Machine shops and assembly bays lift castings, fixtures and gearboxes on and off one workplace all day. A forklift blocks the aisle, and the hall crane is rarely free. They need a floor-standing pillar jib crane, slewed by hand, that one person can use and that leaves the load where it was pushed.

The customer brings a 250 kg electric chain hoist: 300 x 240 mm in plan, 50 kg with its trolley, 350 mm from beam to raised hook, 400 V three-phase, 750 W. The trolley fits the lower flange of an IPE 120 (64 x 6.3 mm) and is 210 mm long over its 60 mm wheels. Power arrives through the floor in a 32 mm conduit that ends 100 mm above it. The crane works indoors at -10 to +40 °C, with some splashing.

The maker is a structural steel workshop that stocks inch-size sections and plate. It builds 300 cranes a year, which pays for no moulds or costly press tools.

| Need | Limit |
|---|---|
| Hook reach from slewing axis | at least 3.6 m |
| Nearest hook position, whole swing | at most 550 mm |
| Swing | at least 240° |
| Raised hook above floor | at least 2.8 m |
| Roof steel above floor | 4.75 m |
| Sag at the hook, 250 kg at full reach | at most 40 mm |
| Slope of track, empty or loaded | at most 1% |
| Push at the hook, full reach and load | at most 50 N |
| Loaded arm stays put | pivot 1 in 1000 out of plumb |
| Floor space; existing slab | 900 x 900 mm; 200 mm thick |
| Heaviest piece to erect | 330 kg |
| Lockable power switch above floor | 0.6 to 1.7 m |
| Protection of electrics | IP44 |
| Life | 125,000 full lifts |
| Proof load | 125% of rated load |
| Cost to make, without hoist | €1,600 |

# The design

**What 300 kg does at the end of a long arm**

The hook needs 2.8 m and the hoist takes 0.35 m, so the beam must be at least 3.15 m up. I put it at 3.5 m, because slings use up hook height too. I set the reach at 4.0 m, for sites where the column can't stand right beside the bench.

Load and hoist give 300 kg x 9.81 x 4.0 m = 11.8 kN m about the pivot. The arm's own 77 kg adds about 1.2, which makes 13.0 kN m. The column stands 250 mm behind the pivot and sees 13.0 + 3.7 kN x 0.25 m = 13.9 kN m with the arm straight out, and over 12 at any other angle.

**Holding up the beam**

The trolley fixes the track at IPE 120 size. The stock beam is 120.65 high and 63.5 wide.

| Choice | Option | Verdict |
|---|---|---|
| Arm | plain cantilever beam | sags 57 mm by itself at 3.6 m reach; out |
| | strut below | blocks the trolley near the post; out |
| | tie above | takes height, which the roof allows; chosen |
| Slewing | slewing ring on the column's head, 360° | more swing than needed, a dear bearing and slip rings; out |
| | pin hinge beside the column | 285°, plain bushes, a hanging cable; chosen |
| Column | 168.3 x 6.35 tube | sags the hook 51 mm at 3.6 m reach and 3.15 m height; out |
| | 241.3 x 6.35 tube | 23 mm at full size, before the arm's own sag; chosen |
| Pin | dropped in from above | at 877 mm long it needs 4.80 m, even with the beam at 3.15 m; out |
| | pushed up from below | needs no headroom; chosen |

The tie meets the post 617 mm above the beam's centre line, so it pulls 13.0 / 0.617 = 21 kN. Its 63.5 x 38.1 x 4.76 tube has 818 mm² and carries 26 MPa. The wall is this thick for the weld at the post, where the flat face gives and the tie's lower corners take most of the pull. A strap covers the top of that joint.

**Keeping the trolley from rolling away**

Column and arm bend outward under load. I weld the beam with its tip 25 mm high, a rise of 0.35° or 0.61%. The estimate is then 0.55% outward at full load and about as much inward with little on the beam. A level beam would fall 0.55 + 0.61 = 1.16%, which is over the limit.

Two bolted angles stop the trolley at the tip. Near the post a stop with a rubber buffer hangs from the top flange on a row of holes 55 mm apart. In the last two holes the nearest hook is at 475 mm, and the hoist's corner passes the column by 10 mm at the end of the swing. One step nearer, it would hit.

**A hinge that turns easily but doesn't drift**

Two flanged dry bushes sit right beside their brackets, 745 mm apart, so each carries 13.0 / 0.745 = 17.5 kN of its rated 54. They need no grease and cost far less than a slewing ring. The 40 mm pin is hard-chromed against rust and bends with 66 MPa. The arm's weight runs on a hardened washer in a seat in the lower bracket.

At 1 in 1000 out of plumb the loaded arm drifts with 13 N m. A laminate pad, pressed by disc springs with 2700 N at a radius of 47 mm, holds 2700 x 0.35 x 0.047 = 44 N m. Bush friction at 0.08 adds 2 x 17.5 kN x 0.08 x 20 mm = 56 N m, and the washer, which carries arm, load and pad force, about 12. Together that is 112 N m, or 28 N at the hook.

**Into a slab that is already there**

Eight gussets lead the moment into an 800 mm square plate with twelve M16 bonded anchors, 125 mm deep in the concrete. With the arm on a diagonal, a corner anchor takes at most 13.9 kN m x 509 mm / 1.094 m² = 6.5 kN. As the plate flexes this may reach 12 kN, an estimate to be tested.

**Power past the pivot**

The supply rises inside the column to a padlockable switch at 1200 mm. A riser leaves near the top and crosses the pivot in a 570 mm hanging loop to a socket on the post. The limited swing makes this possible.

The switch's window cuts the column on the arm's side, where bending is greatest: 13.9 kN m / 268 cm³ = 52 MPa in the plain tube. So a 44 mm deep frame goes through the wall, with a full-penetration weld. Its sides have 1.5 times the section cut away. A cable bracket behind the switch lets both cables be connected in front of the window.

**Stock sections, flat plate and no moulds**

| Pieces | Material | Process |
|---|---|---|
| Base plate, gussets, rib, tie strap, pin flange | S235 | laser-cut plate |
| Upper and lower bracket, pin keeper, inner stop | S355 | laser-cut plate, tapped; brackets bored in line after welding |
| Column tube, post, beam, tie | S355 | sawn stock; openings and tie ends milled |
| End stops | S235 | sawn angle, drilled |
| Bearing housings | S355 | turned, flat milled, bored in line after welding |
| Damper boss, conduit sockets, spacer ring | S235 | turned |
| Cover frame | S235 | milled |
| Cable bracket | S235 | laser-cut, bent |
| Pivot pin | C45 | turned, ground, chromed |
| Thrust washer | stainless 420 | laser-cut, hardened, ground |
| Damper pad; switch cover | phenolic laminate | turned; milled |
| Cover gasket | EPDM foam | die-cut |

All laser parts but the cable bracket stay flat, and the pivot bores are finished after welding has moved them. The switch cover is milled from sheet, since 300 a year pays for no mould. Bushes, disc springs, anchors, fasteners, buffer, switch, junction box, socket, glands and clips are bought.

**Putting it up under a roof**

1. Weld the column, bore its brackets in line and coat it. Do the same with the arm, then press in the bushes.
2. Stand the column on its anchors, plumb it, grout and tighten.
3. Lay in the thrust washer and sling the arm in sideways.
4. Push the pin up from below. Fit its safety screw, spacer ring and cross pin.
5. Fit and set the damper.
6. Fit the bonding strap and riser, connect the switch in front of its window and screw on the cover.
7. Test the earth path, then test with load.

**Against the brief**

| Target | Verdict |
|---|---|
| Reach | met, 4.0 m |
| Nearest hook | met, 475 mm |
| Swing | missed until buffered stops end it safely; without them 285° to contact, 270° for use |
| Hook height | met, about 3.13 m at the loaded tip |
| Roof | met, top at 4.32 m |
| Sag | to be tested; estimate 36 mm |
| Track slope | to be tested; estimate 0.55% |
| Push | to be tested; 28 N worked out |
| Staying put | to be tested; 44 against 13 N m |
| Floor space and slab | met, 800 mm square, anchors 125 mm deep; anchor pull to be tested |
| Heaviest piece | met, column about 290 kg (tube 156, base 94, gussets 26, rest 15) |
| Switch height | met, 1.2 m |
| IP44 | to be tested |
| -10 to +40 °C, splashing | to be tested, above all the damper pad's grip when cold or wet |
| Life | to be tested; estimates 280,000 lifts for the tie's weld, 340,000 for the window's |
| Proof load | to be tested; 62 MPa in the plain column |
| Cost | not costed, so €1,600 isn't shown; to be added up before release; stock sections, dry bushes and laser-cut plate serve it |

I accept some weak spots. The window sits in the column's most stressed side, so its weld root has to be inspected. The damper only copes with a column that was set plumb.

One I don't accept: the model still has no slewing buffers, so a careless push ends with the beam against the column, and the load swings on toward whoever stands there. Before release every crane must get buffered stops on the four M12 threads in the lower bracket, worked out for a fully loaded arm (the buffers' travel and force, the pull on the threads, the beam's sideways bending) and tried with one; they may take some of the 270°, but must leave 240°.

design.py (build123d, millimetres) builds the pieces and their assembly, and ends with product, the parts list, where each made piece names the folder of its shop programs. Its other words: bodies: what moves as one, the first standing still; joins: how the copies of a body hold; joints: a tree, each at 0 in the pose drawn; after: joints that move first; holds_by: the pair that keeps a setting, or hand, or load; flexible: thin and springy; stops: copies that meet at the end of a range; cables: drawn only; order: each copy with the way it comes from, and how far; show: about six seconds of the product at work; stands: false if it is held, hung or bolted down; mounted: what a wall, door or bench holds; along: threaded on before the wire is fixed; carries: the load of its use; yearly: how many are made in a year; spec: the ratings, loads, sizes and flows of such a product; drives: what moves each axis; tools: tool points with their payload; harnesses: wires and cables with their ends, holds and runs, cut to length. Part 1 of 2:

FILE: design.py
"""Pillar jib crane for 250 kg: 4 m reach, 3.5 m under the beam, overbraced arm slewed by hand."""

import math

from build123d import *


UP = (Align.CENTER, Align.CENTER, Align.MIN)
DOWN = (Align.CENTER, Align.CENTER, Align.MAX)
FLIP = Rot(180, 0, 0)

# Main sizes and ratings
UNDER_BEAM = 3500
REACH = 4000  # pivot to the outermost hook position
OVERHANG = 150  # from there to the tip
ARM_L = REACH + OVERHANG
PIVOT_OFFSET = 250
SLEW_ANGLE = 270  # working range
SLEW_POSE = -14
RATED_KG = 250
HOIST_KG = 50  # the customer's hoist and trolley
PROOF = 1.25  # static test, times the rated load
WELD_GAP = 0.4  # across a piece that is set into another and welded
WELD_LEG = 4  # of the fillets at housings, beam, strap and keeper
CHAMFER = 1  # lead-in on spigots, bores and threads
EDGE_BREAK = 0.5

# Base
BASE_W = 800
BASE_T = 19.05
BASE_CORNER = 20
CONDUIT_HOLE = 80  # passes over the foundation's cable conduit
NOTCH_W = 8  # setting-out notches in the front edge
ANCHOR_D = 16
ANCHOR_HOLE = 18  # clears an M16 bonded anchor
ANCHOR_PITCH = 240
ANCHORS_A_SIDE = 4
ANCHOR_L = 200
ANCHOR_BOND = 125  # in the concrete
GROUT_T = 20  # packers and grout, from the foundation up to the finished floor; the studs allow 10 to 28
ANCHOR_TOP = ANCHOR_L - ANCHOR_BOND - GROUT_T
ANCHOR_CHAMFER = 1.5
ANCHOR_SPAN = (ANCHORS_A_SIDE - 1) * ANCHOR_PITCH
ANCHOR_LINES = [k * ANCHOR_PITCH - ANCHOR_SPAN / 2 for k in range(ANCHORS_A_SIDE)]
ANCHORS = [(x, y) for x in ANCHOR_LINES for y in ANCHOR_LINES if ANCHOR_SPAN / 2 in (abs(x), abs(y))]
GUSSET_T = 9.53
GUSSET_NOSE = 10
SNIPE = 7  # off the heel of each gusset, to clear the seam that runs under it
CORNER_GUSSET = (345, 350)  # along the base, up the tube
SIDE_GUSSET = (200, 205)
QUARTERS = (0, 90, 180, 270)

# Column and brackets
COLUMN_D = 241.3
COLUMN_R = COLUMN_D / 2
COLUMN_WALL = 6.35
COLUMN_TOP = UNDER_BEAM + 755
COLUMN_L = COLUMN_TOP - BASE_T
BRACKET_T = 15.88
CAP_R = 132
NOSE_R = 60
LIFT_THREAD = 16  # in the cap, for the M16 hoist ring by which the column is stood up
LIFT_PLUG_D = 22
BRACKET_FLARE = math.asin((CAP_R - NOSE_R) / PIVOT_OFFSET)
BRACKET_SCATTER = 2  # each way, in the brackets' distance: they are tacked against the shoulders of a dummy pin
LOWER_BRACKET_TOP = UNDER_BEAM - 20
LOWER_BRACKET_Z = LOWER_BRACKET_TOP - BRACKET_T
HORN_END = 42  # the lower bracket ends so far before the column's axis
RIB = (72, 72)
RIB_NOSE = 6
KEEPER_W = 18
KEEPER_H = 42
KEEPER_LEAD = (10, 16)  # its bevel: across, along
KEEPER_RADIUS = 24.5  # from the pivot to its near edge
SLEW_STOP_THREAD = 12  # in the lower bracket, between post and column: the seat of the optional buffered slewing stop
SLEW_STOP_HOLES = [(x - PIVOT_OFFSET, side * y) for x, y in ((75, 30), (112, 66)) for side in (-1, 1)]

# Pivot
PIVOT_D = 40
PIN_PLAY = 0.08  # 40 e8 as plated: twice what its bending takes up in a bush at rated load
PIN_CHROME = 0.025  # hard chrome keeps rust out of the bushes
PIN_D = PIVOT_D - PIN_PLAY - 2 * PIN_CHROME  # as ground, under the plating
PIN_BELOW = 24
PIN_ABOVE = 46
PIN_Z = LOWER_BRACKET_Z - PIN_BELOW
CAP_TOP = COLUMN_TOP + BRACKET_T
PIN_L = round(CAP_TOP + PIN_ABOVE - PIN_Z)
PIN_LEAD = (4, 11)  # tapered nose: a side, along
PIN_STUB_D = 32
PIN_STUB_CHAMFER = 2
CENTRE_ANGLE = 60  # the pin is turned and ground between centres
NOSE_CENTRE = (4, 8.5, 7.5)  # DIN 332 A 4: bore, mouth, depth
STUB_CENTRE = (10.5, 14.9, 7.5)  # DIN 332 D M10
PULLER_THREAD = 10  # in the stub's centre hole: draws the pin out for service
PULLER_TAP_L = 22
PULLER_DRILL_L = 30
PIN_FLANGE_D = 70
PIN_FLANGE_T = GUSSET_T
PIN_FLANGE_PLAY = 0.5  # each way: up to the lower bracket, down to the safety screw
PIN_STUB_L = PIN_BELOW - PIN_FLANGE_PLAY
KEEPER_PLAY = 2  # to the floor of the flange's notch
PIN_NOTCH_W = 17  # straddles the keeper
PIN_NOTCH_BEVEL = WELD_LEG  # clears the keeper's bead, even with the flange right against the bracket
SAFETY_SCREW_D = 8  # in the keeper's far side: its head lies under the pin's flange
SAFETY_SCREW_L = 12
CAP_HEAD = (13, 8, 0.8)  # ISO 4762 M8: across, high, rounding
CAP_KEY = (6, 4.4)  # across flats, deep
SAFETY_SCREW_AT = (8, round(PIN_FLANGE_T + 2 * PIN_FLANGE_PLAY + CAP_HEAD[0] / 2))  # from the keeper's near edge, under the bracket
SPACER_T = 15
RING_D = 50
RING_BORE = PIVOT_D + 0.2
CROSS_PIN_D = 10  # ISO 8752
CROSS_PIN_L = 60
CROSS_PIN_WALL = 2
CROSS_PIN_SLOT = 1.2
CROSS_PIN_TAPER = 2.2
CROSS_PIN_TURN = 45  # a punch passes the damper's boss
CROSS_PIN_PLAY = BRACKET_SCATTER + 1  # above the ring, on which it catches the pivot pin if the safety screw is out
CROSS_PIN_Z = CAP_TOP + SPACER_T + CROSS_PIN_PLAY + CROSS_PIN_D / 2
THRUST_D = 60
THRUST_T = 6
THRUST_BORE = PIVOT_D + 1
THRUST_SEAT_D = THRUST_D + 0.5  # in the lower bracket: holds the washer while the arm is swung in
THRUST_SEAT_DEPTH = 4  # its floor is cut after welding, measured from the upper bracket
THRUST_Z = LOWER_BRACKET_TOP - THRUST_SEAT_DEPTH
END_PLAY = 2

# Flanged composite bushes, ISO 3547, each right beside its bracket: they run dry on the chromed pin, and carry 17 kN of their 54
BUSH_WALL = 2
BUSH_SEAT = PIVOT_D + 2 * BUSH_WALL  # H7
BUSH_L = 26
BUSH_FLANGE_D = 53
BUSH_BEND = 1.8
BUSH_LEAD = (1, 20)  # long, degrees
BUSH_JOINT = 0.45

# Arm
POST_W = 82.55
POST_WALL = 6.35
POST_R = 2 * POST_WALL
TRACK_D = 118  # a housing's flange, the upper one the damper's track; 110 leaves no land for the fillet at the post's corners
TRACK_T = 10
TRACK_FLAT = 48  # from the pivot: lets the torch at the seams of tie and strap under the flange
HOUSING_D = 69.4  # inside the post
HOUSING_L = 30  # from the track
HOUSING_LEAD = 3  # gathers the pin's nose inside the post
HUB_D = 58  # brings the bush up to its bracket; both hubs are faced to length after welding
HUB_H = 6
ARM_FOOT = THRUST_Z + THRUST_T + BUSH_WALL + HUB_H  # the beam lies on the lower housing's flange
ARM_HEAD = COLUMN_TOP - END_PLAY - BUSH_WALL - HUB_H
POST_Z = ARM_FOOT + TRACK_T
POST_L = ARM_HEAD - TRACK_T - POST_Z
BEAM_H = 120.65
BEAM_W = 63.5
BEAM_WEB = 4.4
BEAM_FLANGE = 6.3
BEAM_L = ARM_L - POST_W / 2
BEAM_RISE = 0.35  # degrees: the tip is welded 25 high, so that the track lies within 0.55% of level, empty or loaded
BEAM_SNIPE = WELD_LEG + 1  # off its heel, to clear the lower housing's seam
TIE_H = 63.5
TIE_W = 38.1
TIE_WALL = 4.76
TIE_R = 2 * TIE_WALL
TIE_SCARF = 9.6  # degrees, to the beam
TIE_SLOPE = TIE_SCARF - BEAM_RISE
TIE_RISE = 588  # its top edge above the beam, at the post
TIE_L = TIE_RISE * math.cos(math.radians(BEAM_RISE)) / math.sin(math.radians(TIE_SCARF))
TIE_SAWN = TIE_L - 6  # leaves a land at the tip of the scarf
TIE_TOP = UNDER_BEAM + BEAM_H + TIE_RISE
VENT_D = 6  # lets the tie breathe into the post while it is welded shut
VENT_Z = TIE_TOP - TIE_H / 2
STRAP_L = 128
STRAP_W = 60
STRAP_T = GUSSET_T
STRAP_R = 5
STOP_LEG = 38.1  # on the web
STOP_OUT = 31.75
STOP_T = 4.76
STOP_H = 92
STOP_BOLT_D = 10
STOP_HOLE = 11  # ISO 273, medium
STOP_PITCH = 56
STOP_EDGE = 17  # bolts to the tip
STOP_BOLT_L = 35  # lock nuts on the far side
SLEW_LIMIT = round(180 - math.degrees(math.asin((COLUMN_R + BEAM_W / 2) / PIVOT_OFFSET)), 1)  # the beam meets the column

# Inner trolley stop: hangs from the top flange behind the web, and is set along a row of holes to suit the hoist
APPROACH = 200  # pivot to the hook, with the stop in the first two holes
TROLLEY_HALF = 105  # hook to the front of the trolley's wheel
INNER_STOP_PITCH = 55
INNER_STOP_STEPS = 5  # it comes in the last two holes: with the hook at 475, a hoist 300 x 240 clears the column through the whole swing
INNER_STOP_GAUGE = 18  # from the middle of the web, DIN 997
INNER_STOP_BOLT_D = 8
INNER_STOP_BOLT_L = 20
INNER_STOP_HOLE = 9  # ISO 273, medium
INNER_STOP_TAP_L = 16
INNER_STOP_DRILL_L = 20
INNER_STOP_W = 25  # of its leg, and of the head under which the wheel runs
INNER_STOP_H = 100
INNER_STOP_R = 12
INNER_STOP_EDGE = 2
BUFFER_DROP = 78  # under the top flange: the middle of a 60 wheel
BUFFER = (25, 21, 20)  # across its foot, across its tip, high
BUFFER_EDGE = 1.5
BUFFER_PLATE = (23, 2)  # across, thick
BUFFER_STUD = (6, 18)  # thread, long
BUFFER_TAP_L = 20
INNER_STOP_FIRST = APPROACH - TROLLEY_HALF - BUFFER[2] - INNER_STOP_W / 2 - POST_W / 2  # from the post
INNER_STOP_HOLES = [(-INNER_STOP_FIRST - k * INNER_STOP_PITCH, INNER_STOP_GAUGE, BEAM_H / 2) for k in range(INNER_STOP_STEPS + 2)]

# Slewing damper: 2700 N on a dry laminate pad give about 45 N m, 3.5 times the drift of the loaded arm
DAMPER_RADIUS = 47
BOSS_D = 38
BOSS_H = 26
BOSS_SPIGOT = 28
BOSS_GAP = 4  # it guides the pad to so far above the track
BOSS_SPIGOT_L = CAP_TOP - ARM_HEAD - BOSS_GAP
DAMPER_THREAD = 22
DAMPER_PITCH = 1.5
DAMPER_BORE = DAMPER_THREAD - DAMPER_PITCH  # guides the pad and the DIN 2093 A20 springs
DAMPER_THREAD_L = 22
DAMPER_SCREW_L = 20
DAMPER_POINT = 17  # DIN 913
DAMPER_KEY = (12, 8)  # across flats, deep
DAMPER_WASHER = 10  # keeps the lowest spring's rim off the pad
PAD_D = DAMPER_BORE - 0.2
PAD_L = 20
PAD_THREAD = 5  # a screw in it lifts pad, washer and springs out together, before the arm is taken down
PAD_TAP_L = 10
PAD_DRILL_L = 12.5
DISC_OD = 20
DISC_ID = 10.2
DISC_T = 1.1
DISC_FITTED = 1.25  # 1.55 free: 1370 N each
DISCS_NESTED = 2  # the same way up: their forces add
DISC_NESTS = 5  # face to face: their travels add; a rim lies on the washer, an inner edge under the screw's point
NEST_H = DISC_FITTED + (DISCS_NESTED - 1) * DISC_T

# Openings in the column
SWITCH_Z = 1200
EXIT_Z = UNDER_BEAM + 560  # the riser leaves the column's far side, under the tie's sweep
FRAME_FRONT = 139  # from the column's axis
FRAME_W = 82
FRAME_H = 100
FRAME_T = 44  # through the wall and 11 past it: its sides have 1.5 times the section that is cut away
FRAME_R = 8
WINDOW_W = 64
WINDOW_H = 66
WINDOW_R = 7
COVER_W = 78
COVER_H = 92
COVER_T = 10
COVER_R = 5
GASKET_T = 3  # closed-cell EPDM foam, self-adhesive, at its free thickness
GASKET_W = 4
GASKET_OUTLINE = (WINDOW_W + 2 * GASKET_W, WINDOW_H + 2 * GASKET_W, WINDOW_R + GASKET_W)
GASKET_SEAT = 2  # recess in the cover: with its rim on the frame the foam is squeezed by a third
PANEL_T = COVER_T - GASKET_SEAT
COVER_SCREWS = (66, 80)  # apart: across, upward
COVER_SCREW_D = 4
COVER_SCREW_L = 16
COVER_HOLE = 4.5  # ISO 273, medium
COVER_TAP_L = 12
COVER_DRILL_L = 15
SOCKET_Z = 1335
SOCKET_FRONT = 133
SOCKET_D = 38
SOCKET_L = 26  # through the wall and 5 past it
ENTRY_THREAD = 20  # M20 x 1.5 cable entry, EN 60423
ENTRY_PITCH = 1.5
PLUG_D = 26
PLUG_H = 4
PLUG_THREAD_L = 10
PLUG_SLOT = (16, 2.5, 2)  # long, wide, deep

# Single-bevel seams through the column's whole wall, round the frame and both sockets
ROOT_FACE = 1.5  # the root run melts through it
SEAM_BEVEL = 45
ROOT_R = COLUMN_R - COLUMN_WALL + ROOT_FACE
OPENING = (FRAME_W + WELD_GAP, FRAME_H + WELD_GAP, FRAME_R)
OPENING_Z = SWITCH_Z + WELD_GAP / 2 - BASE_T  # up the tube: the frame stands on the opening's lower edge
BEVEL_FOOT = math.sqrt(ROOT_R ** 2 - (OPENING[0] / 2) ** 2)  # from the column's axis
BEVEL_CORNER = 6
SOCKET_HOLE = SOCKET_D + 0.1
SOCKET_SINK = 48

# Earth point behind the isolator
EARTH_LUG = (24, 11.5)  # hangs into the window and takes the earth screws
EARTH_LUG_R = 4
EARTH_LUG_DEPTH = 10
EARTH_PITCH = 11
EARTH_RISE = 27  # above the middle of the window
EARTH_HOLES = [(side * EARTH_PITCH / 2, EARTH_RISE) for side in (-1, 1)]
EARTH_TAP_L = 11
EARTH_DRILL_L = 14
RING_LUG = (10, 0.8, 14)  # DIN 46234 5-2.5, palm: wide, thick; screw to the end of the barrel
RING_BARREL = (3.9, 2.3, 5)  # across, bore, long

# Supply and riser
CABLE_D = 8
SERVICE_SLACK = 130  # in the column: the isolator comes 200 out of its window with both cables clamped
JACKET_END = 32  # past a clip
JACKET_IN_BOX = 14  # past the gland
SWITCH_TAILS = 62  # cores past the jacket
EARTH_TAILS = 190  # reach the frame with the isolator drawn out, and are the last to tear off
OUTLET_TAILS = 85
SUPPLY_L = SWITCH_Z + SERVICE_SLACK
RISER_BENDS = 100  # taken up at its foot and at the gland
RISER_L = EXIT_Z - SWITCH_Z + RISER_BENDS + SERVICE_SLACK

# Open end of the foundation's conduit, inside the column: a cord draws the supply through it, up to the isolator's window
CONDUIT_D = 32  # EN 61386
CONDUIT_WALL = 2
CONDUIT_TOP = 100
DRAW_CORD_D = 3

# The riser crosses the pivot in a hanging loop inside the arm's triangle, in spiral wrap, from a clip on the column to a clip on the post
LOOP_Z = UNDER_BEAM + 420
LOOP_L = 570  # slack at both ends of the swing, and too short to reach the beam
COLUMN_CLIP_TURN = 30  # from the far side toward the arm
EXIT_L = 225  # gland to the column's clip
ENTRY_L = 89  # the post's clip to the box's gland
POST_CABLE_X = 20  # from the middle of the post's far face

# Bonding strap, 6 mm2, from the column's front to the post's back, close under the upper bracket
BOND_Z = UNDER_BEAM + 715
BOND_L = 260
BOND_LUG = (9.5, 1.7, 18.25)  # palm: wide, thick; screw to the end of the barrel
BOND_BARREL = (5.5, 3.8, 8)  # across, bore, long

# Junction box on the post's far face, with the riser's gland and the hoist's socket in its underside
BOX_Z = UNDER_BEAM + 550
BOX = (94, 65, 44)  # wide, high, deep without its lid
BOX_LID_H = 13
BOX_WALL = 2.5
BOX_R = 5
BOX_SCREWS = (83, 54)  # of the lid, apart
BOX_PILLAR_D = 9
BOX_FIXINGS = [(side * 20, 10) for side in (-1, 1)]
BOX_ENTRY_DEPTH = 23  # from the post's face
BOX_ENTRY_PITCH = 37
ENTRY_HOLE = ENTRY_THREAD + 0.2

# Cable gland M20, tightened on the cable
GLAND_FLATS = 25
GLAND_HEX_H = 6.5
GLAND_NUT = (7.5, 10)  # its hexagon: from, high
GLAND_DOME = (24, 6)  # across, rounding
GLAND_H = 27
GLAND_THREAD_L = 8
GLAND_BORE = 13.8
GLAND_LOCKNUT = (26, 5)  # across flats, high

# Cable bracket, clamped between the isolator and its cover: both cables are clipped to it outside the column
CARRIER_T = 2.66
CARRIER_BEND = 3
CARRIER_W = 48
CARRIER_R = 4
CARRIER_TOP = 22  # above the isolator's axis
CARRIER_DROP = 26  # from the axis to the top of its shelf
CARRIER_DEPTH = 140
CARRIER_SEAT = (54, 62, 4)  # in the cover: wide, high, corner
CARRIER_SCREW = 5
CARRIER_SCREW_L = 8
CLIP_PITCH = 14
CLIP_DEPTH = 132
CLIP_HOLES = [(side * CLIP_PITCH / 2, -CARRIER_DROP, -CLIP_DEPTH) for side in (-1, 1)]
CLIP_W = 12
CLIP_T = 0.8
CLIP_BEND = 1.5
CLIP_TAIL = 6  # past the screw
CLIP_LINER = 1.5
CLIP_LINER_W = 14.4
CLIP_LINER_ARC = 280
CLIP_EARS = 2 * CLIP_T + 0.2  # over both ends of the band
CLIP_REACH = 12.5  # cable to screw
CLIP_AXIS = CLIP_T + CLIP_LINER + CABLE_D / 2

# Isolator
ISOLATOR_PLATE = 67
ISOLATOR_PLATE_T = 5
ISOLATOR_RING_D = 60
ISOLATOR_RING_H = 25
ISOLATOR_CORNER = 4
ISOLATOR_EDGE = 1
ISOLATOR_MARK = (4, 1.5, 0.5)  # long, wide, deep
ISOLATOR_THROW = 90
KNOB_D = 56
KNOB_DIAL_T = 3
KNOB_GRIP = (52, 44)  # long at its foot, at its top
KNOB_GRIP_W = 14
KNOB_GRIP_R = 9
KNOB_EDGE = 3
KNOB_H = 18
KNOB_PLAY = 0.2
PADLOCK_HOLE = 8  # through dial and ring, in line when the switch is off
PADLOCK_RADIUS = 21
PADLOCK_DEPTH = 12  # from the ring's face to where the shackle comes out at its side
PADLOCK_WINDOW = (13, 9)

# The isolator's shaft, body and terminals
ISOLATOR_FIXING = 30
ISOLATOR_HOLE = 12
ISOLATOR_SHAFT = 8
ISOLATOR_SHAFT_IN = 10  # into the body
ISOLATOR_BODY = (48, 40, 46)
POLES = 3
TERMINAL_PITCH = 12
TERMINAL_SCREW_Z = 9  # from the back of the body
TERMINAL_SIDE = 16
TERMINAL_ENTRY = (6, 6, 1)
TERMINAL_WELL = (7, 3)  # across, deep
TERMINAL_HEAD = (5.5, 2)  # across, high
TERMINAL_SLOT = 1

# Outlet socket for the hoist's feed
OUTLET_THREAD = 25  # M25 x 1.5, EN 60423
OUTLET_HOLE = OUTLET_THREAD + 0.3
OUTLET_THREAD_L = 15
OUTLET_FLATS = 32
OUTLET_HEX_H = 5
OUTLET_D = 24
OUTLET_H = 20
OUTLET_TAIL_D = 22
OUTLET_TAIL = 26
CONTACT_CIRCLE = 12
CONTACT_D = 3
CONTACT_L = 12
CONTACTS = PolarLocations(CONTACT_CIRCLE / 2, POLES + 1, 45).locations
OUTLET_KEY = (3, 2.5)  # long, wide: the plug goes in one way only
OUTLET_KEY_RADIUS = 8.5
OUTLET_PITCH = 3.175  # Rd 24 x 1/8, for the plug's ring or the cap
OUTLET_CAP_D = 30
OUTLET_CAP_DEPTH = 10
OUTLET_CAP_T = 3
OUTLET_CAP_FLUTES = (18, 2)  # number, across

# Standard fasteners
PITCH = {4: 0.7, 5: 0.8, 6: 1, 8: 1.25, 10: 1.5, 12: 1.75, 16: 2}  # ISO 261, coarse
HEXAGON = {8: 13, 10: 16, 16: 24}  # across flats
BOLT_HEAD_H = {8: 5.3, 10: 6.4}  # ISO 4017
TIP_CHAMFER = 0.6
BUTTON_HEAD = (7.6, 2.2, 1.9)  # ISO 7380 M4: across, high, rounding
BUTTON_KEY = (2.5, 1.3)  # across flats, deep
PAN_HEAD = (9.5, 3.7, 2)  # ISO 7045 M5
PAN_CROSS = (4.8, 1, 2.2)  # long, wide, deep
NUT_H = {10: 8.4, 16: 14.8}
LOCK_COLLAR = {10: (15, 12.8, 3), 16: (22.6, 19.2, 4.8)}  # ISO 7040: across its foot, across its top, high
SERRATIONS = (12, 1.6, 0.5)  # DIN 6798 A: number, long, wide
WASHER = {5: (5.3, 10, 1), 8: (8.4, 16, 1.6), 10: (10.5, 20, 2), 16: (17, 30, 3)}  # ISO 7089: bore, outside, thickness


def core(d):
    """The tapping drill of a coarse thread."""
    return round(d - PITCH[d], 1)


def ends(part):
    """The edges of a turned piece's two end faces."""
    levels = part.edges().group_by(Axis.Z)
    return levels[0] + levels[-1]


# ---- Column

def make_base_plate():
    with BuildPart() as plate:
        with BuildSketch() as outline:
            Rectangle(BASE_W, BASE_W)
            chamfer(outline.vertices(), BASE_CORNER)
            with Locations(*[(x, -BASE_W / 2) for x in ANCHOR_LINES[1:-1]]):
                RegularPolygon(NOTCH_W / 2, 4, mode=Mode.SUBTRACT)
        extrude(amount=BASE_T)
        Hole(CONDUIT_HOLE / 2)
        with Locations(*ANCHORS):
            Hole(ANCHOR_HOLE / 2)
    return plate.part


def facing_arm(z, out=0):
    """A plane on the arm's side of the column: z outward, y upward."""
    return Plane(origin=(-out, 0, z), x_dir=(0, -1, 0), z_dir=(-1, 0, 0))


def facing_back(z, out=0, turn=0):
    """A plane on the far side, or turned from there about the upright: z outward, y upward."""
    across, outward = (Vector(way).rotate(Axis.Z, turn) for way in ((-1, 0, 0), (0, 1, 0)))
    return Plane(origin=outward * out + (0, 0, z), x_dir=across, z_dir=outward)


def bevel_foot():
    """Where the bevel round the frame starts: bowed in at head and sill, so that it follows the round wall."""
    w, h, _ = OPENING
    bow = (ROOT_R - BEVEL_FOOT) * math.tan(math.radians(SEAM_BEVEL))
    with BuildSketch() as outline:
        with BuildLine():
            for side in (-1, 1):
                ThreePointArc((-w / 2, side * h / 2), (0, side * (h / 2 - bow)), (w / 2, side * h / 2))
                Line((side * w / 2, -h / 2), (side * w / 2, h / 2))
        make_face()
        fillet(outline.vertices(), BEVEL_CORNER)
    return outline.sketch


def make_column_tube():
    with BuildPart() as tube:
        with BuildSketch(Plane.XY.rotated((0, 0, -90))):
            Circle(COLUMN_R)
            Circle(COLUMN_R - COLUMN_WALL, mode=Mode.SUBTRACT)
        extrude(amount=COLUMN_L)
        with BuildSketch(facing_arm(OPENING_Z)):
            RectangleRounded(*OPENING)
        extrude(amount=COLUMN_D, mode=Mode.SUBTRACT)
        extrude(facing_arm(OPENING_Z, BEVEL_FOOT) * bevel_foot(), amount=3 * COLUMN_WALL, taper=-SEAM_BEVEL, mode=Mode.SUBTRACT)
        with Locations(facing_arm(SOCKET_Z - BASE_T, COLUMN_R), facing_back(EXIT_Z - BASE_T, COLUMN_R)):
            CounterSinkHole(SOCKET_HOLE / 2, SOCKET_SINK / 2, 2 * COLUMN_WALL, 2 * SEAM_BEVEL)
        with Locations(facing_back(LOOP_Z - BASE_T, COLUMN_R, COLUMN_CLIP_TURN), facing_arm(BOND_Z - BASE_T, COLUMN_R)):  # tapped for clip and bonding strap
            Hole(CARRIER_SCREW / 2, 2 * COLUMN_WALL)
    return tube.part


def gusset(size, nose):
    length, height = size
    with BuildPart() as plate:
        with BuildSketch():
            Polygon((SNIPE, 0), (length, 0), (length, nose), (nose, height), (0, height), (0, SNIPE), align=None)
        extrude(amount=GUSSET_T)
    return plate.part


def make_corner_gusset():
    return gusset(CORNER_GUSSET, GUSSET_NOSE)


def make_side_gusset():
    return gusset(SIDE_GUSSET, GUSSET_NOSE)


def make_bracket_rib():
    return gusset(RIB, RIB_NOSE)


def bracket_outline():
    """Pear shape: an arc round the column, an arc round the pivot, and their tangents."""
    back, side = math.sin(BRACKET_FLARE), math.cos(BRACKET_FLARE)
    cap = [(-CAP_R * back, s * CAP_R * side) for s in (-1, 1)]
    nose = [(-PIVOT_OFFSET - NOSE_R * back, s * NOSE_R * side) for s in (-1, 1)]
    with BuildSketch() as outline:
        with BuildLine():
            ThreePointArc(cap[0], (CAP_R, 0), cap[1])
            Line(cap[1], nose[1])
            ThreePointArc(nose[1], (-PIVOT_OFFSET - NOSE_R, 0), nose[0])
            Line(nose[0], cap[0])
        make_face()
    return outline.sketch


def make_upper_bracket():
    with BuildPart() as bracket:
        extrude(bracket_outline(), amount=BRACKET_T)
        with Locations((-PIVOT_OFFSET, 0)):
            Hole(PIVOT_D / 2)  # H8, bored in line with the lower bracket after welding
        with Locations((DAMPER_RADIUS - PIVOT_OFFSET, 0)):
            Hole((BOSS_SPIGOT + WELD_GAP) / 2)
        with Locations((0, 0, BRACKET_T)):  # lifting point
            CounterSinkHole(LIFT_THREAD / 2, LIFT_THREAD / 2 + EDGE_BREAK, counter_sink_angle=90)
    return bracket.part


def make_lower_bracket():
    with BuildPart() as bracket:
        extrude(bracket_outline(), amount=BRACKET_T)
        split(bisect_by=Plane.YZ.offset(-HORN_END), keep=Keep.BOTTOM)
        Hole(COLUMN_R)
        with Locations((-PIVOT_OFFSET, 0)):
            Hole(PIVOT_D / 2)
        with Locations((-PIVOT_OFFSET, 0, BRACKET_T)):
            Hole(THRUST_SEAT_D / 2, THRUST_SEAT_DEPTH)
        with Locations(*SLEW_STOP_HOLES):
            Hole(SLEW_STOP_THREAD / 2)
    return bracket.part


def make_pin_keeper():
    across, along = KEEPER_LEAD
    with BuildPart() as keeper:
        with BuildSketch():
            Polygon((0, 0), (KEEPER_W, 0), (KEEPER_W, KEEPER_H), (across, KEEPER_H), (0, KEEPER_H - along), align=None)
        extrude(amount=BRACKET_T)
        with Locations(SAFETY_SCREW_AT):
            Hole(SAFETY_SCREW_D / 2)
    return keeper.part


def make_damper_boss():
    with BuildPart() as boss:
        Cylinder(BOSS_D / 2, BOSS_H, align=UP)
        Cylinder(BOSS_SPIGOT / 2, BOSS_SPIGOT_L, align=DOWN)
        chamfer(ends(boss), CHAMFER)
        Hole(DAMPER_BORE / 2)
        with Locations((0, 0, BOSS_H)):
            CounterSinkHole(DAMPER_THREAD / 2, DAMPER_THREAD / 2 + EDGE_BREAK, DAMPER_THREAD_L, 90)
    return boss.part


def make_conduit_socket():
    with BuildPart() as socket:
        Cylinder(SOCKET_D / 2, SOCKET_L, align=DOWN)
        Hole(ENTRY_THREAD / 2)
        chamfer(ends(socket), EDGE_BREAK)
    return socket.part


def make_cover_frame():
    with BuildPart() as frame:
        with BuildSketch():
            RectangleRounded(FRAME_W, FRAME_H, FRAME_R)
        extrude(amount=-FRAME_T)
        with BuildSketch():
            RectangleRounded(WINDOW_W, WINDOW_H, WINDOW_R)
        extrude(amount=-EARTH_LUG_DEPTH, mode=Mode.SUBTRACT)
        with BuildSketch() as window:
            Rectangle(WINDOW_W, WINDOW_H)
            with Locations((0, WINDOW_H / 2)):
                Rectangle(*EARTH_LUG, align=(Align.CENTER, Align.MAX), mode=Mode.SUBTRACT)
            sill, lug, head = window.vertices().group_by(Axis.Y)
            fillet(sill + head, WINDOW_R)
            fillet([window.vertices().sort_by_distance(corner)[0] for corner in lug], EARTH_LUG_R)
        extrude(amount=-FRAME_T, mode=Mode.SUBTRACT)
        with GridLocations(*COVER_SCREWS, 2, 2):
            Hole(core(COVER_SCREW_D) / 2, COVER_DRILL_L)
            Hole(COVER_SCREW_D / 2, COVER_TAP_L)
        with Locations(*[(x, y, -EARTH_LUG_DEPTH) for x, y in EARTH_HOLES]):
            Hole(core(CARRIER_SCREW) / 2, EARTH_DRILL_L)
            Hole(CARRIER_SCREW / 2, EARTH_TAP_L)
    return frame.part


def make_cable_bracket():
    """Its upright lies under the isolator's body; its shelf holds the cable clips behind the terminals."""
    with BuildPart() as bracket:
        with BuildSketch(Plane.YZ) as side:
            with Locations((-CARRIER_DROP - CARRIER_T, CARRIER_T)):
                Rectangle(CARRIER_TOP + CARRIER_DROP + CARRIER_T, CARRIER_T, align=(Align.MIN, Align.MAX))
                Rectangle(CARRIER_T, CARRIER_DEPTH + CARRIER_T, align=(Align.MIN, Align.MAX))
            fillet(side.vertices().sort_by_distance((-CARRIER_DROP - CARRIER_T, CARRIER_T, 0))[0], CARRIER_BEND + CARRIER_T)
            fillet(side.vertices().sort_by_distance((-CARRIER_DROP, 0, 0))[0], CARRIER_BEND)
        extrude(amount=CARRIER_W / 2, both=True)
        fillet(bracket.edges().filter_by(Axis.Z).group_by(Axis.Y)[-1] + bracket.edges().filter_by(Axis.Y).group_by(Axis.Z)[0], CARRIER_R)
        Hole(ISOLATOR_HOLE / 2)
        with GridLocations(ISOLATOR_FIXING, ISOLATOR_FIXING, 2, 2):
            Hole(COVER_HOLE / 2)
        with Locations(*[Pos(at) * Rot(-90, 0, 0) for at in CLIP_HOLES]):
            Hole(CARRIER_SCREW / 2, CARRIER_T)
    return bracket.part


# ---- Arm

def make_post():
    with BuildPart() as post:
        with BuildSketch():
            RectangleRounded(POST_W, POST_W, POST_R)
            RectangleRounded(POST_W - 2 * POST_WALL, POST_W - 2 * POST_WALL, POST_R - POST_WALL, mode=Mode.SUBTRACT)
        extrude(amount=POST_L)
        with Locations(*[Pos(0, 0, -POST_Z) * seat for seat in POST_SEATS]):  # tapped for clip, bonding strap and junction box
            Hole(CARRIER_SCREW / 2, POST_WALL)
        with Locations(facing_arm(VENT_Z - POST_Z, POST_W / 2)):
            Hole(VENT_D / 2, POST_WALL)
    return post.part


def make_bearing_housing():
    """Closes each end of the post and seats a bush."""
    with BuildPart() as housing:
        Cylinder(TRACK_D / 2, TRACK_T, align=DOWN)
        Cylinder(HOUSING_D / 2, HOUSING_L, align=DOWN)
        chamfer(ends(housing), EDGE_BREAK)
        Cylinder(HUB_D / 2, HUB_H, align=UP)
        for end, lead in ((Pos(0, 0, HUB_H), BUSH_WALL), (Pos(0, 0, -HOUSING_L) * FLIP, HOUSING_LEAD)):
            with Locations(end):
                CounterSinkHole(BUSH_SEAT / 2, BUSH_SEAT / 2 + lead, counter_sink_angle=90)
        split(bisect_by=Plane.YZ.offset(-TRACK_FLAT))
    return housing.part


def make_beam():
    """From the post along -x; its lower flange is the trolley's track (IPE 120)."""
    with BuildPart() as beam:
        with BuildSketch(Plane.YZ.offset(-BEAM_L)):
            Rectangle(BEAM_WEB, BEAM_H)
            with GridLocations(0, BEAM_H - BEAM_FLANGE, 1, 2):
                Rectangle(BEAM_W, BEAM_FLANGE)
        extrude(amount=ARM_L)
        split(bisect_by=Plane((0, 0, 0), z_dir=(-1, 0, -math.tan(math.radians(BEAM_RISE)))))
        split(bisect_by=Plane((-BEAM_SNIPE, 0, -BEAM_H / 2), z_dir=(-1, 0, 1)))
        with Locations(Plane.XZ * Pos(STOP_EDGE - BEAM_L, 0)):
            with GridLocations(0, STOP_PITCH, 1, 2):
                Hole(STOP_HOLE / 2)
        with Locations(*INNER_STOP_HOLES):
            Hole(INNER_STOP_HOLE / 2, BEAM_FLANGE)
    return beam.part


def make_tie():
    """Along -x from its top edge at the post; mitred to the post and scarfed to the beam."""
    slope, scarf = (math.tan(math.radians(angle)) for angle in (TIE_SLOPE, TIE_SCARF))
    with BuildPart() as tie:
        with BuildSketch(Plane.YZ):
            with Locations((0, -TIE_H / 2)):
                RectangleRounded(TIE_W, TIE_H, TIE_R)
                RectangleRounded(TIE_W - 2 * TIE_WALL, TIE_H - 2 * TIE_WALL, TIE_R - TIE_WALL, mode=Mode.SUBTRACT)
        extrude(amount=-TIE_SAWN)
        split(bisect_by=Plane((0, 0, 0), z_dir=(-1, 0, slope)))
        split(bisect_by=Plane((-TIE_L, 0, 0), z_dir=(scarf, 0, 1)))
    return tie.part


def make_tie_strap():
    with BuildPart() as strap:
        with BuildSketch() as outline:
            Rectangle(STRAP_L, STRAP_W, align=(Align.MAX, Align.CENTER))
            fillet(outline.vertices().group_by(Axis.X)[0], STRAP_R)
        extrude(amount=STRAP_T)
    return strap.part


def make_end_stop():
    with BuildPart() as stop:
        with BuildSketch():
            Rectangle(STOP_LEG, STOP_T, align=Align.MIN)
            Rectangle(STOP_T, STOP_OUT, align=Align.MIN)
        extrude(amount=STOP_H / 2, both=True)
        with Locations(Plane.XZ * Pos(STOP_LEG - STOP_EDGE, 0)):
            with GridLocations(0, STOP_PITCH, 1, 2):
                Hole(STOP_HOLE / 2)
    return stop.part


def make_inner_stop():
    # The head is bolted under the top flange; the leg carries the buffer that the trolley's wheel meets
    with BuildPart() as stop:
        with BuildSketch() as outline:
            with Locations((INNER_STOP_W / 2, 0)):
                Rectangle(INNER_STOP_PITCH + INNER_STOP_W, INNER_STOP_W, align=Align.MAX)
                Rectangle(INNER_STOP_W, INNER_STOP_H, align=Align.MAX)
            throat, *outer = outline.vertices().sort_by_distance((-INNER_STOP_W / 2, -INNER_STOP_W, 0))
            fillet(outer, INNER_STOP_EDGE)
            fillet(outline.vertices().sort_by_distance(throat)[0], INNER_STOP_R)
        extrude(amount=BRACKET_T)
        with Locations(*[Pos(x, 0, BRACKET_T / 2) * Rot(-90, 0, 0) for x in (0, -INNER_STOP_PITCH)]):
            Hole(core(INNER_STOP_BOLT_D) / 2, INNER_STOP_DRILL_L)
            Hole(INNER_STOP_BOLT_D / 2, INNER_STOP_TAP_L)
        with Locations(BUFFER_SEAT):
            Hole(core(BUFFER_STUD[0]) / 2)
            Hole(BUFFER_STUD[0] / 2, BUFFER_TAP_L)
    return stop.part


# ---- Pivot and damper

def make_pivot_pin():
    r, (side, along) = PIN_D / 2, PIN_LEAD
    with BuildPart() as pin:
        with BuildSketch(Plane.XZ):
            Polygon((0, 0), (PIN_STUB_D / 2, 0), (PIN_STUB_D / 2, PIN_STUB_L), (r, PIN_STUB_L),
                    (r, PIN_L - along), (r - side, PIN_L), (0, PIN_L), align=None)
        revolve(axis=Axis.Z)
        chamfer(pin.edges().group_by(Axis.Z)[0], PIN_STUB_CHAMFER)
        with Locations(Rot(0, 0, CROSS_PIN_TURN) * facing_back(CROSS_PIN_Z - PIN_Z).location):
            Hole(CROSS_PIN_D / 2)
        for end, (bore, mouth, depth) in ((Pos(0, 0, PIN_L), NOSE_CENTRE), (FLIP, STUB_CENTRE)):
            with Locations(end):
                CounterSinkHole(bore / 2, mouth / 2, depth, CENTRE_ANGLE)
        with Locations(FLIP):
            Hole(core(PULLER_THREAD) / 2, PULLER_DRILL_L)
            Hole(PULLER_THREAD / 2, PULLER_TAP_L)
    return pin.part


def make_pin_flange():
    with BuildPart() as flange:
        with BuildSketch():
            Circle(PIN_FLANGE_D / 2)
            with Locations((KEEPER_RADIUS - KEEPER_PLAY, 0)):  # the keeper stands in this notch, so the pin can't turn
                RectangleRounded(PIN_FLANGE_D, PIN_NOTCH_W, KEEPER_PLAY, align=(Align.MIN, Align.CENTER), mode=Mode.SUBTRACT)
        extrude(amount=PIN_FLANGE_T)
        with BuildSketch(Plane.XY.offset(PIN_FLANGE_T - PIN_NOTCH_BEVEL)):
            with Locations((KEEPER_RADIUS - KEEPER_PLAY, 0)):
                RectangleRounded(PIN_FLANGE_D, PIN_NOTCH_W, KEEPER_PLAY, align=(Align.MIN, Align.CENTER))
        extrude(amount=PIN_FLANGE_T, taper=-45, mode=Mode.SUBTRACT)
        Hole((PIN_STUB_D + WELD_GAP) / 2)
    return flange.part


def make_thrust_washer():
    # Hardened and ground: the lower bush's flange runs on it
    with BuildPart() as ring:
        Cylinder(THRUST_D / 2, THRUST_T, align=UP)
        Hole(THRUST_BORE / 2)
    return ring.part


def make_spacer_ring():
    with BuildPart() as ring:
        Cylinder(RING_D / 2, SPACER_T, align=UP)
        Hole(RING_BORE / 2)
        chamfer(ends(ring), EDGE_BREAK)
    return ring.part


def make_damper_pad():
    with BuildPart() as pad:
        Cylinder(PAD_D / 2, PAD_L, align=UP)
        chamfer(pad.edges().group_by(Axis.Z)[0], CHAMFER)
        with Locations((0, 0, PAD_L)):
            Hole(core(PAD_THREAD) / 2, PAD_DRILL_L)
            Hole(PAD_THREAD / 2, PAD_TAP_L)
    return pad.part


# ---- Cover

def make_cover_gasket():
    # Under the cover, inside its screws
    with BuildPart() as gasket:
        with BuildSketch():
            RectangleRounded(*GASKET_OUTLINE)
            RectangleRounded(WINDOW_W, WINDOW_H, WINDOW_R, mode=Mode.SUBTRACT)
        extrude(amount=GASKET_T)
    return gasket.part


def make_switch_cover():
    with BuildPart() as cover:
        with BuildSketch():
            RectangleRounded(COVER_W, COVER_H, COVER_R)
        extrude(amount=COVER_T)
        with BuildSketch():
            RectangleRounded(*GASKET_OUTLINE)
        extrude(amount=GASKET_SEAT, mode=Mode.SUBTRACT)
        with BuildSketch():
            RectangleRounded(*CARRIER_SEAT)
        extrude(amount=GASKET_SEAT + CARRIER_T, mode=Mode.SUBTRACT)
        Hole(ISOLATOR_HOLE / 2)
        for pattern in (COVER_SCREWS, (ISOLATOR_FIXING, ISOLATOR_FIXING)):
            with GridLocations(*pattern, 2, 2):
                Hole(COVER_HOLE / 2)
    return cover.part


# ---- Bought units

def make_pivot_bush():
    """Rolled strip, lined with bronze and PTFE; its joint lies on the unloaded flank."""
    long, angle = BUSH_LEAD
    with BuildPart() as bush:
        Cylinder(BUSH_SEAT / 2, BUSH_L - BUSH_WALL, align=DOWN)
        chamfer(bush.edges().group_by(Axis.Z)[0], long, long * math.tan(math.radians(angle)), reference=bush.faces().filter_by(GeomType.CYLINDER)[0])
        Cylinder(BUSH_FLANGE_D / 2, BUSH_WALL, align=UP)
        Hole(PIVOT_D / 2)
        fillet(bush.edges().group_by(Axis.Z)[-1].sort_by(SortBy.RADIUS)[0], BUSH_BEND)
        with Locations((0, -BUSH_FLANGE_D / 2)):
            Box(BUSH_JOINT, BUSH_FLANGE_D, 2 * BUSH_L, mode=Mode.SUBTRACT)
    return bush.part


def make_isolator_plate():
    """Front plate with its padlock ring."""
    # Its seal and the four screws that draw the switch against the cover come with it and are drawn as part of it
    with BuildPart() as plate:
        with BuildSketch():
            RectangleRounded(ISOLATOR_PLATE, ISOLATOR_PLATE, ISOLATOR_CORNER)
        extrude(amount=ISOLATOR_PLATE_T)
        fillet(plate.edges().group_by(Axis.Z)[-1], ISOLATOR_EDGE)
        Cylinder(ISOLATOR_RING_D / 2, ISOLATOR_RING_H, align=UP)
        Hole((ISOLATOR_SHAFT + KNOB_PLAY) / 2)
        with Locations((0, 0, ISOLATOR_RING_H)):
            with PolarLocations(ISOLATOR_RING_D / 2, 2, 0, 2 * ISOLATOR_THROW):  # marks for on and off
                Box(*ISOLATOR_MARK, align=DOWN, mode=Mode.SUBTRACT)
        with Locations((PADLOCK_RADIUS, 0, ISOLATOR_RING_H)):
            Hole(PADLOCK_HOLE / 2, PADLOCK_DEPTH)
        with BuildSketch(Plane.YZ.offset(PADLOCK_RADIUS - PADLOCK_HOLE)):
            with Locations((0, ISOLATOR_RING_H - PADLOCK_DEPTH)):
                SlotOverall(*PADLOCK_WINDOW, rotation=90)
        extrude(amount=ISOLATOR_RING_D / 2, mode=Mode.SUBTRACT)
        with GridLocations(ISOLATOR_FIXING, ISOLATOR_FIXING, 2, 2):
            Cylinder(COVER_SCREW_D / 2, COVER_SCREW_L, align=DOWN)
    return plate.part


def make_isolator_body():
    (wide, _, deep), (well, well_depth), (head, head_h) = ISOLATOR_BODY, TERMINAL_WELL, TERMINAL_HEAD
    with BuildPart() as body:
        Box(*ISOLATOR_BODY, align=DOWN)
        fillet(body.edges().filter_by(Axis.Z), ISOLATOR_CORNER)
        Hole((ISOLATOR_SHAFT + KNOB_PLAY) / 2, ISOLATOR_SHAFT_IN + 2)
        with GridLocations(ISOLATOR_FIXING, ISOLATOR_FIXING, 2, 2):
            Hole(COVER_SCREW_D / 2, COVER_TAP_L)
        with Locations((0, 0, -deep)):
            with GridLocations(2 * TERMINAL_SIDE, TERMINAL_PITCH, 2, POLES):  # wire entries
                Box(*TERMINAL_ENTRY, align=UP, mode=Mode.SUBTRACT)
        with Locations(*[Pos(side * (wide / 2 - well_depth), 0, TERMINAL_SCREW_Z - deep) * Rot(0, side * 90, 0) for side in (-1, 1)]):
            with GridLocations(0, TERMINAL_PITCH, 1, POLES):  # terminal screws, each in its well
                Cylinder(well / 2, well_depth, align=UP, mode=Mode.SUBTRACT)
                Cylinder(head / 2, head_h, align=UP)
                with Locations((0, 0, head_h)):
                    Box(head + TERMINAL_SLOT, TERMINAL_SLOT, TERMINAL_SLOT, align=DOWN, mode=Mode.SUBTRACT)
    return body.part


def make_isolator_knob():
    foot, top = KNOB_GRIP
    with BuildPart() as knob:
        with BuildSketch(Plane.YZ) as grip:
            Polygon((-foot / 2, 0), (foot / 2, 0), (top / 2, KNOB_H), (-top / 2, KNOB_H), align=None)
            fillet(grip.vertices().group_by(Axis.Y)[-1], KNOB_GRIP_R)
        extrude(amount=KNOB_GRIP_W / 2, both=True)
        fillet(knob.faces().filter_by(Axis.X).edges().filter_by(lambda edge: edge.center().Z > KNOB_DIAL_T), KNOB_EDGE)
        Cylinder(KNOB_D / 2, KNOB_DIAL_T, align=UP)
        fillet(knob.edges().filter_by(GeomType.CIRCLE).group_by(SortBy.RADIUS)[-1].sort_by(Axis.Z)[-1], ISOLATOR_EDGE)
        with Locations((PADLOCK_RADIUS, 0)):
            Hole(PADLOCK_HOLE / 2)
        Cylinder(ISOLATOR_SHAFT / 2, ISOLATOR_RING_H + PANEL_T + ISOLATOR_SHAFT_IN, align=DOWN)
    return knob.part


def make_outlet_socket():
    # Round panel socket, three poles and earth, for the hoist's feed
    with BuildPart() as socket:
        with BuildSketch():
            RegularPolygon(OUTLET_FLATS / 2, 6, major_radius=False)
        extrude(amount=OUTLET_HEX_H)
        Cylinder(OUTLET_D / 2, OUTLET_H, align=UP)
        Cylinder(OUTLET_THREAD / 2, OUTLET_THREAD_L, align=DOWN)
        Cylinder(OUTLET_TAIL_D / 2, OUTLET_TAIL, align=DOWN)
        with Locations((0, 0, OUTLET_H), (0, 0, -OUTLET_TAIL)):  # contacts in front, wire entries behind
            with Locations(*CONTACTS):
                Hole(CONTACT_D / 2, CONTACT_L)
        with Locations((OUTLET_KEY_RADIUS, 0, OUTLET_H)):
            Box(*OUTLET_KEY, CONTACT_L, align=DOWN, mode=Mode.SUBTRACT)
    return socket.part


def make_outlet_cap():
    # Shuts the socket until the hoist's feed is plugged in
    flutes, flute_d = OUTLET_CAP_FLUTES
    with BuildPart() as cap:
        with Locations((0, 0, OUTLET_CAP_T)):
            Cylinder(OUTLET_CAP_D / 2, OUTLET_CAP_T + OUTLET_CAP_DEPTH, align=DOWN)
        chamfer(cap.edges().group_by(Axis.Z)[-1], EDGE_BREAK)
        Cylinder(OUTLET_D / 2, OUTLET_CAP_DEPTH, align=DOWN, mode=Mode.SUBTRACT)
        with PolarLocations(OUTLET_CAP_D / 2, flutes):
            Hole(flute_d / 2)
    return cap.part


def panel_nut(d, flats, height):
    with BuildPart() as nut:
        with BuildSketch():
            RegularPolygon(flats / 2, 6, major_radius=False)
        extrude(amount=-height)
        Hole(d / 2)
    return nut.part


def make_outlet_locknut():
    return panel_nut(OUTLET_THREAD, OUTLET_FLATS, OUTLET_HEX_H)


def make_gland_locknut():
    return panel_nut(ENTRY_THREAD, *GLAND_LOCKNUT)


def make_cable_gland():
    # Body, seals and dome nut are drawn as one
    (nut_z, nut_h), (dome, rounding) = GLAND_NUT, GLAND_DOME
    with BuildPart() as gland:
        Cylinder(dome / 2, GLAND_H, align=UP)
        fillet(gland.edges().group_by(Axis.Z)[-1], rounding)
        add(hexagon(GLAND_FLATS, GLAND_HEX_H))
        with Locations((0, 0, nut_z)):
            add(hexagon(GLAND_FLATS, nut_h))
        Cylinder(ENTRY_THREAD / 2, GLAND_THREAD_L, align=DOWN)
        chamfer(gland.edges().group_by(Axis.Z)[0], TIP_CHAMFER)
        Hole(CABLE_D / 2)
        Cylinder(GLAND_BORE / 2, GLAND_THREAD_L, align=DOWN, mode=Mode.SUBTRACT)
    return gland.part


def box_shell(depth):
    """An open half of the junction box, with a pillar for a lid screw in each corner."""
    wide, high, _ = BOX
    with BuildPart() as shell:
        with BuildSketch():
            RectangleRounded(wide, high, BOX_R)
        extrude(amount=depth)
        with BuildSketch(Plane.XY.offset(BOX_WALL)):
            RectangleRounded(wide - 2 * BOX_WALL, high - 2 * BOX_WALL, BOX_R - BOX_WALL)
            with GridLocations(*BOX_SCREWS, 2, 2):
                Circle(BOX_PILLAR_D / 2, mode=Mode.SUBTRACT)
        extrude(amount=depth, mode=Mode.SUBTRACT)
    return shell.part

def make_junction_box():
    with BuildPart() as box:
        add(box_shell(BOX[2]))
        with Locations((0, 0, BOX[2])):
            with GridLocations(*BOX_SCREWS, 2, 2):
                Hole(COVER_SCREW_D / 2, COVER_DRILL_L)
        with Locations(*BOX_FIXINGS):
            Hole(WASHER[CARRIER_SCREW][0] / 2)
        for entry, hole in zip(BOX_ENTRIES, (ENTRY_HOLE, OUTLET_HOLE)):
            with Locations(entry):
                Hole(hole / 2, BOX_WALL)
    return box.part


def make_junction_lid():
    # Its seal and its four captive screws are drawn as part of it
    long, wide, deep = PAN_CROSS
    with BuildPart() as lid:
        add(box_shell(BOX_LID_H))
        with GridLocations(*BOX_SCREWS, 2, 2):
            Cylinder(COVER_SCREW_D / 2, BOX_LID_H + COVER_TAP_L, align=UP)
            Box(long, wide, deep, align=UP, mode=Mode.SUBTRACT)
            Box(wide, long, deep, align=UP, mode=Mode.SUBTRACT)
    return lid.part


def make_buffer_stud():
    (d, long), (across, thick) = BUFFER_STUD, BUFFER_PLATE
    with BuildPart() as stud:
        Cylinder(d / 2, long, align=UP)
        chamfer(stud.edges().group_by(Axis.Z)[-1], TIP_CHAMFER)
        Cylinder(across / 2, thick, align=DOWN)
    return stud.part


def make_buffer_rubber():
    (foot, tip, high), (across, thick) = BUFFER, BUFFER_PLATE
    with BuildPart() as rubber:
        Cone(tip / 2, foot / 2, high, align=DOWN)
        fillet(rubber.edges().group_by(Axis.Z)[0], BUFFER_EDGE)
        Cylinder(across / 2, thick, align=DOWN, mode=Mode.SUBTRACT)
    return rubber.part


def slotted_plug(d, head):
    with BuildPart() as plug:
        Cylinder(head / 2, PLUG_H, align=UP)
        Cylinder(d / 2, PLUG_THREAD_L, align=DOWN)
        chamfer(ends(plug), TIP_CHAMFER)
        with Locations((0, 0, PLUG_H)):
            Box(*PLUG_SLOT, align=DOWN, mode=Mode.SUBTRACT)
    return plug.part


def make_blanking_plug():
    return slotted_plug(ENTRY_THREAD, PLUG_D)


def make_cap_plug():
    # Shuts the lifting thread once the column stands
    return slotted_plug(LIFT_THREAD, LIFT_PLUG_D)


def make_conduit():
    # Only its end above the floor is drawn
    with BuildPart() as conduit:
        Cylinder(CONDUIT_D / 2, CONDUIT_TOP, align=UP)
        Hole(CONDUIT_D / 2 - CONDUIT_WALL)
    return conduit.part


def crimp_lug(palm, barrel):
    (wide, thick, reach), (across, bore, long) = palm, barrel
    with BuildPart() as terminal:
        with BuildSketch():
            Circle(wide / 2)
            Rectangle(reach - long, across, align=(Align.MIN, Align.CENTER))
        extrude(amount=thick)
        with BuildSketch(Plane.YZ.offset(reach)):
            with Locations((0, across / 2)):
                Circle(across / 2)
                Circle(bore / 2, mode=Mode.SUBTRACT)
        extrude(amount=-long)
        Hole(WASHER[CARRIER_SCREW][0] / 2)
    return terminal.part


def make_ring_terminal():
    return crimp_lug(RING_LUG, RING_BARREL)


def make_bond_terminal():
    return crimp_lug(BOND_LUG, BOND_BARREL)


def make_clip_band():
    loop, bend, end = CLIP_AXIS - CLIP_T / 2, CLIP_BEND + CLIP_T / 2, CLIP_REACH + CLIP_TAIL
    upper = CLIP_EARS - CLIP_T / 2
    fall = math.asin((CLIP_AXIS - upper - bend) / (loop + bend))
    knee, turn = (loop + bend) * math.cos(fall), math.degrees(fall)
    with BuildPart() as band:
        with BuildLine(Plane.XZ) as path:
            Line((end, CLIP_T / 2), (0, CLIP_T / 2))
            CenterArc((0, CLIP_AXIS), loop, -90, -270 - turn)
            CenterArc((knee, upper + bend), bend, 180 - turn, 90 + turn)
            Line((knee, upper), (end, upper))
        with BuildSketch(Plane(origin=(end, 0, CLIP_T / 2), x_dir=(0, 1, 0), z_dir=(-1, 0, 0))):
            Rectangle(CLIP_W, CLIP_T)
        sweep(path=path.line)
        with Locations((CLIP_REACH, 0)):
            Hole(WASHER[CARRIER_SCREW][0] / 2)
    return band.part


def make_clip_liner():
    with BuildPart() as liner:
        with BuildSketch(Plane.YZ):
            with Locations((0, CLIP_T + CLIP_LINER / 2)):
                Rectangle(CLIP_LINER_W, CLIP_LINER)
        revolve(axis=Axis((0, 0, CLIP_AXIS), (0, 1, 0)), revolution_arc=CLIP_LINER_ARC)
    return liner.part


def make_disc_spring():
    with BuildPart() as disc:
        with BuildSketch(Plane.XZ):
            Polygon((DISC_OD / 2, 0), (DISC_OD / 2, DISC_T), (DISC_ID / 2, DISC_FITTED), (DISC_ID / 2, DISC_FITTED - DISC_T), align=None)
        revolve(axis=Axis.Z)
    return disc.part


def make_cross_pin():
    with BuildPart() as pin:
        Cylinder(CROSS_PIN_D / 2, CROSS_PIN_L, align=DOWN)
        chamfer(pin.edges().filter_by(GeomType.CIRCLE), CROSS_PIN_TAPER, CROSS_PIN_WALL / 2)
        Hole(CROSS_PIN_D / 2 - CROSS_PIN_WALL)
        with Locations((0, -CROSS_PIN_D / 2)):
            Box(CROSS_PIN_SLOT, CROSS_PIN_D, CROSS_PIN_L, align=DOWN, mode=Mode.SUBTRACT)
    return pin.part


# ---- Fasteners

def hexagon(flats, height):
    """Nut blank or bolt head, with its corners turned off."""
    with BuildPart() as blank:
        Cylinder(0.58 * flats, height, align=UP)
        chamfer(ends(blank), 0.07 * flats)
        with BuildSketch():
            RegularPolygon(flats / 2, 6, major_radius=False)
        extrude(amount=height, mode=Mode.INTERSECT)
    return blank.part


def washer(d):
    bore, outside, thickness = WASHER[d]
    with BuildPart() as ring:
        Cylinder(outside / 2, thickness, align=UP)
        Hole(bore / 2)
    return ring.part


def lock_nut(d):
    foot, top, high = LOCK_COLLAR[d]
    with BuildPart() as nut:
        add(hexagon(HEXAGON[d], NUT_H[d]))
        with Locations((0, 0, NUT_H[d])):
            Cone(foot / 2, top / 2, high, align=UP)
        Hole(d / 2)
    return nut.part


def make_anchor_stud():
    # M16 x 200, drawn from the finished floor up, without what lies in grout and concrete
    with BuildPart() as stud:
        Cylinder(ANCHOR_D / 2, ANCHOR_TOP, align=UP)
        chamfer(stud.edges().group_by(Axis.Z)[-1], ANCHOR_CHAMFER)
    return stud.part
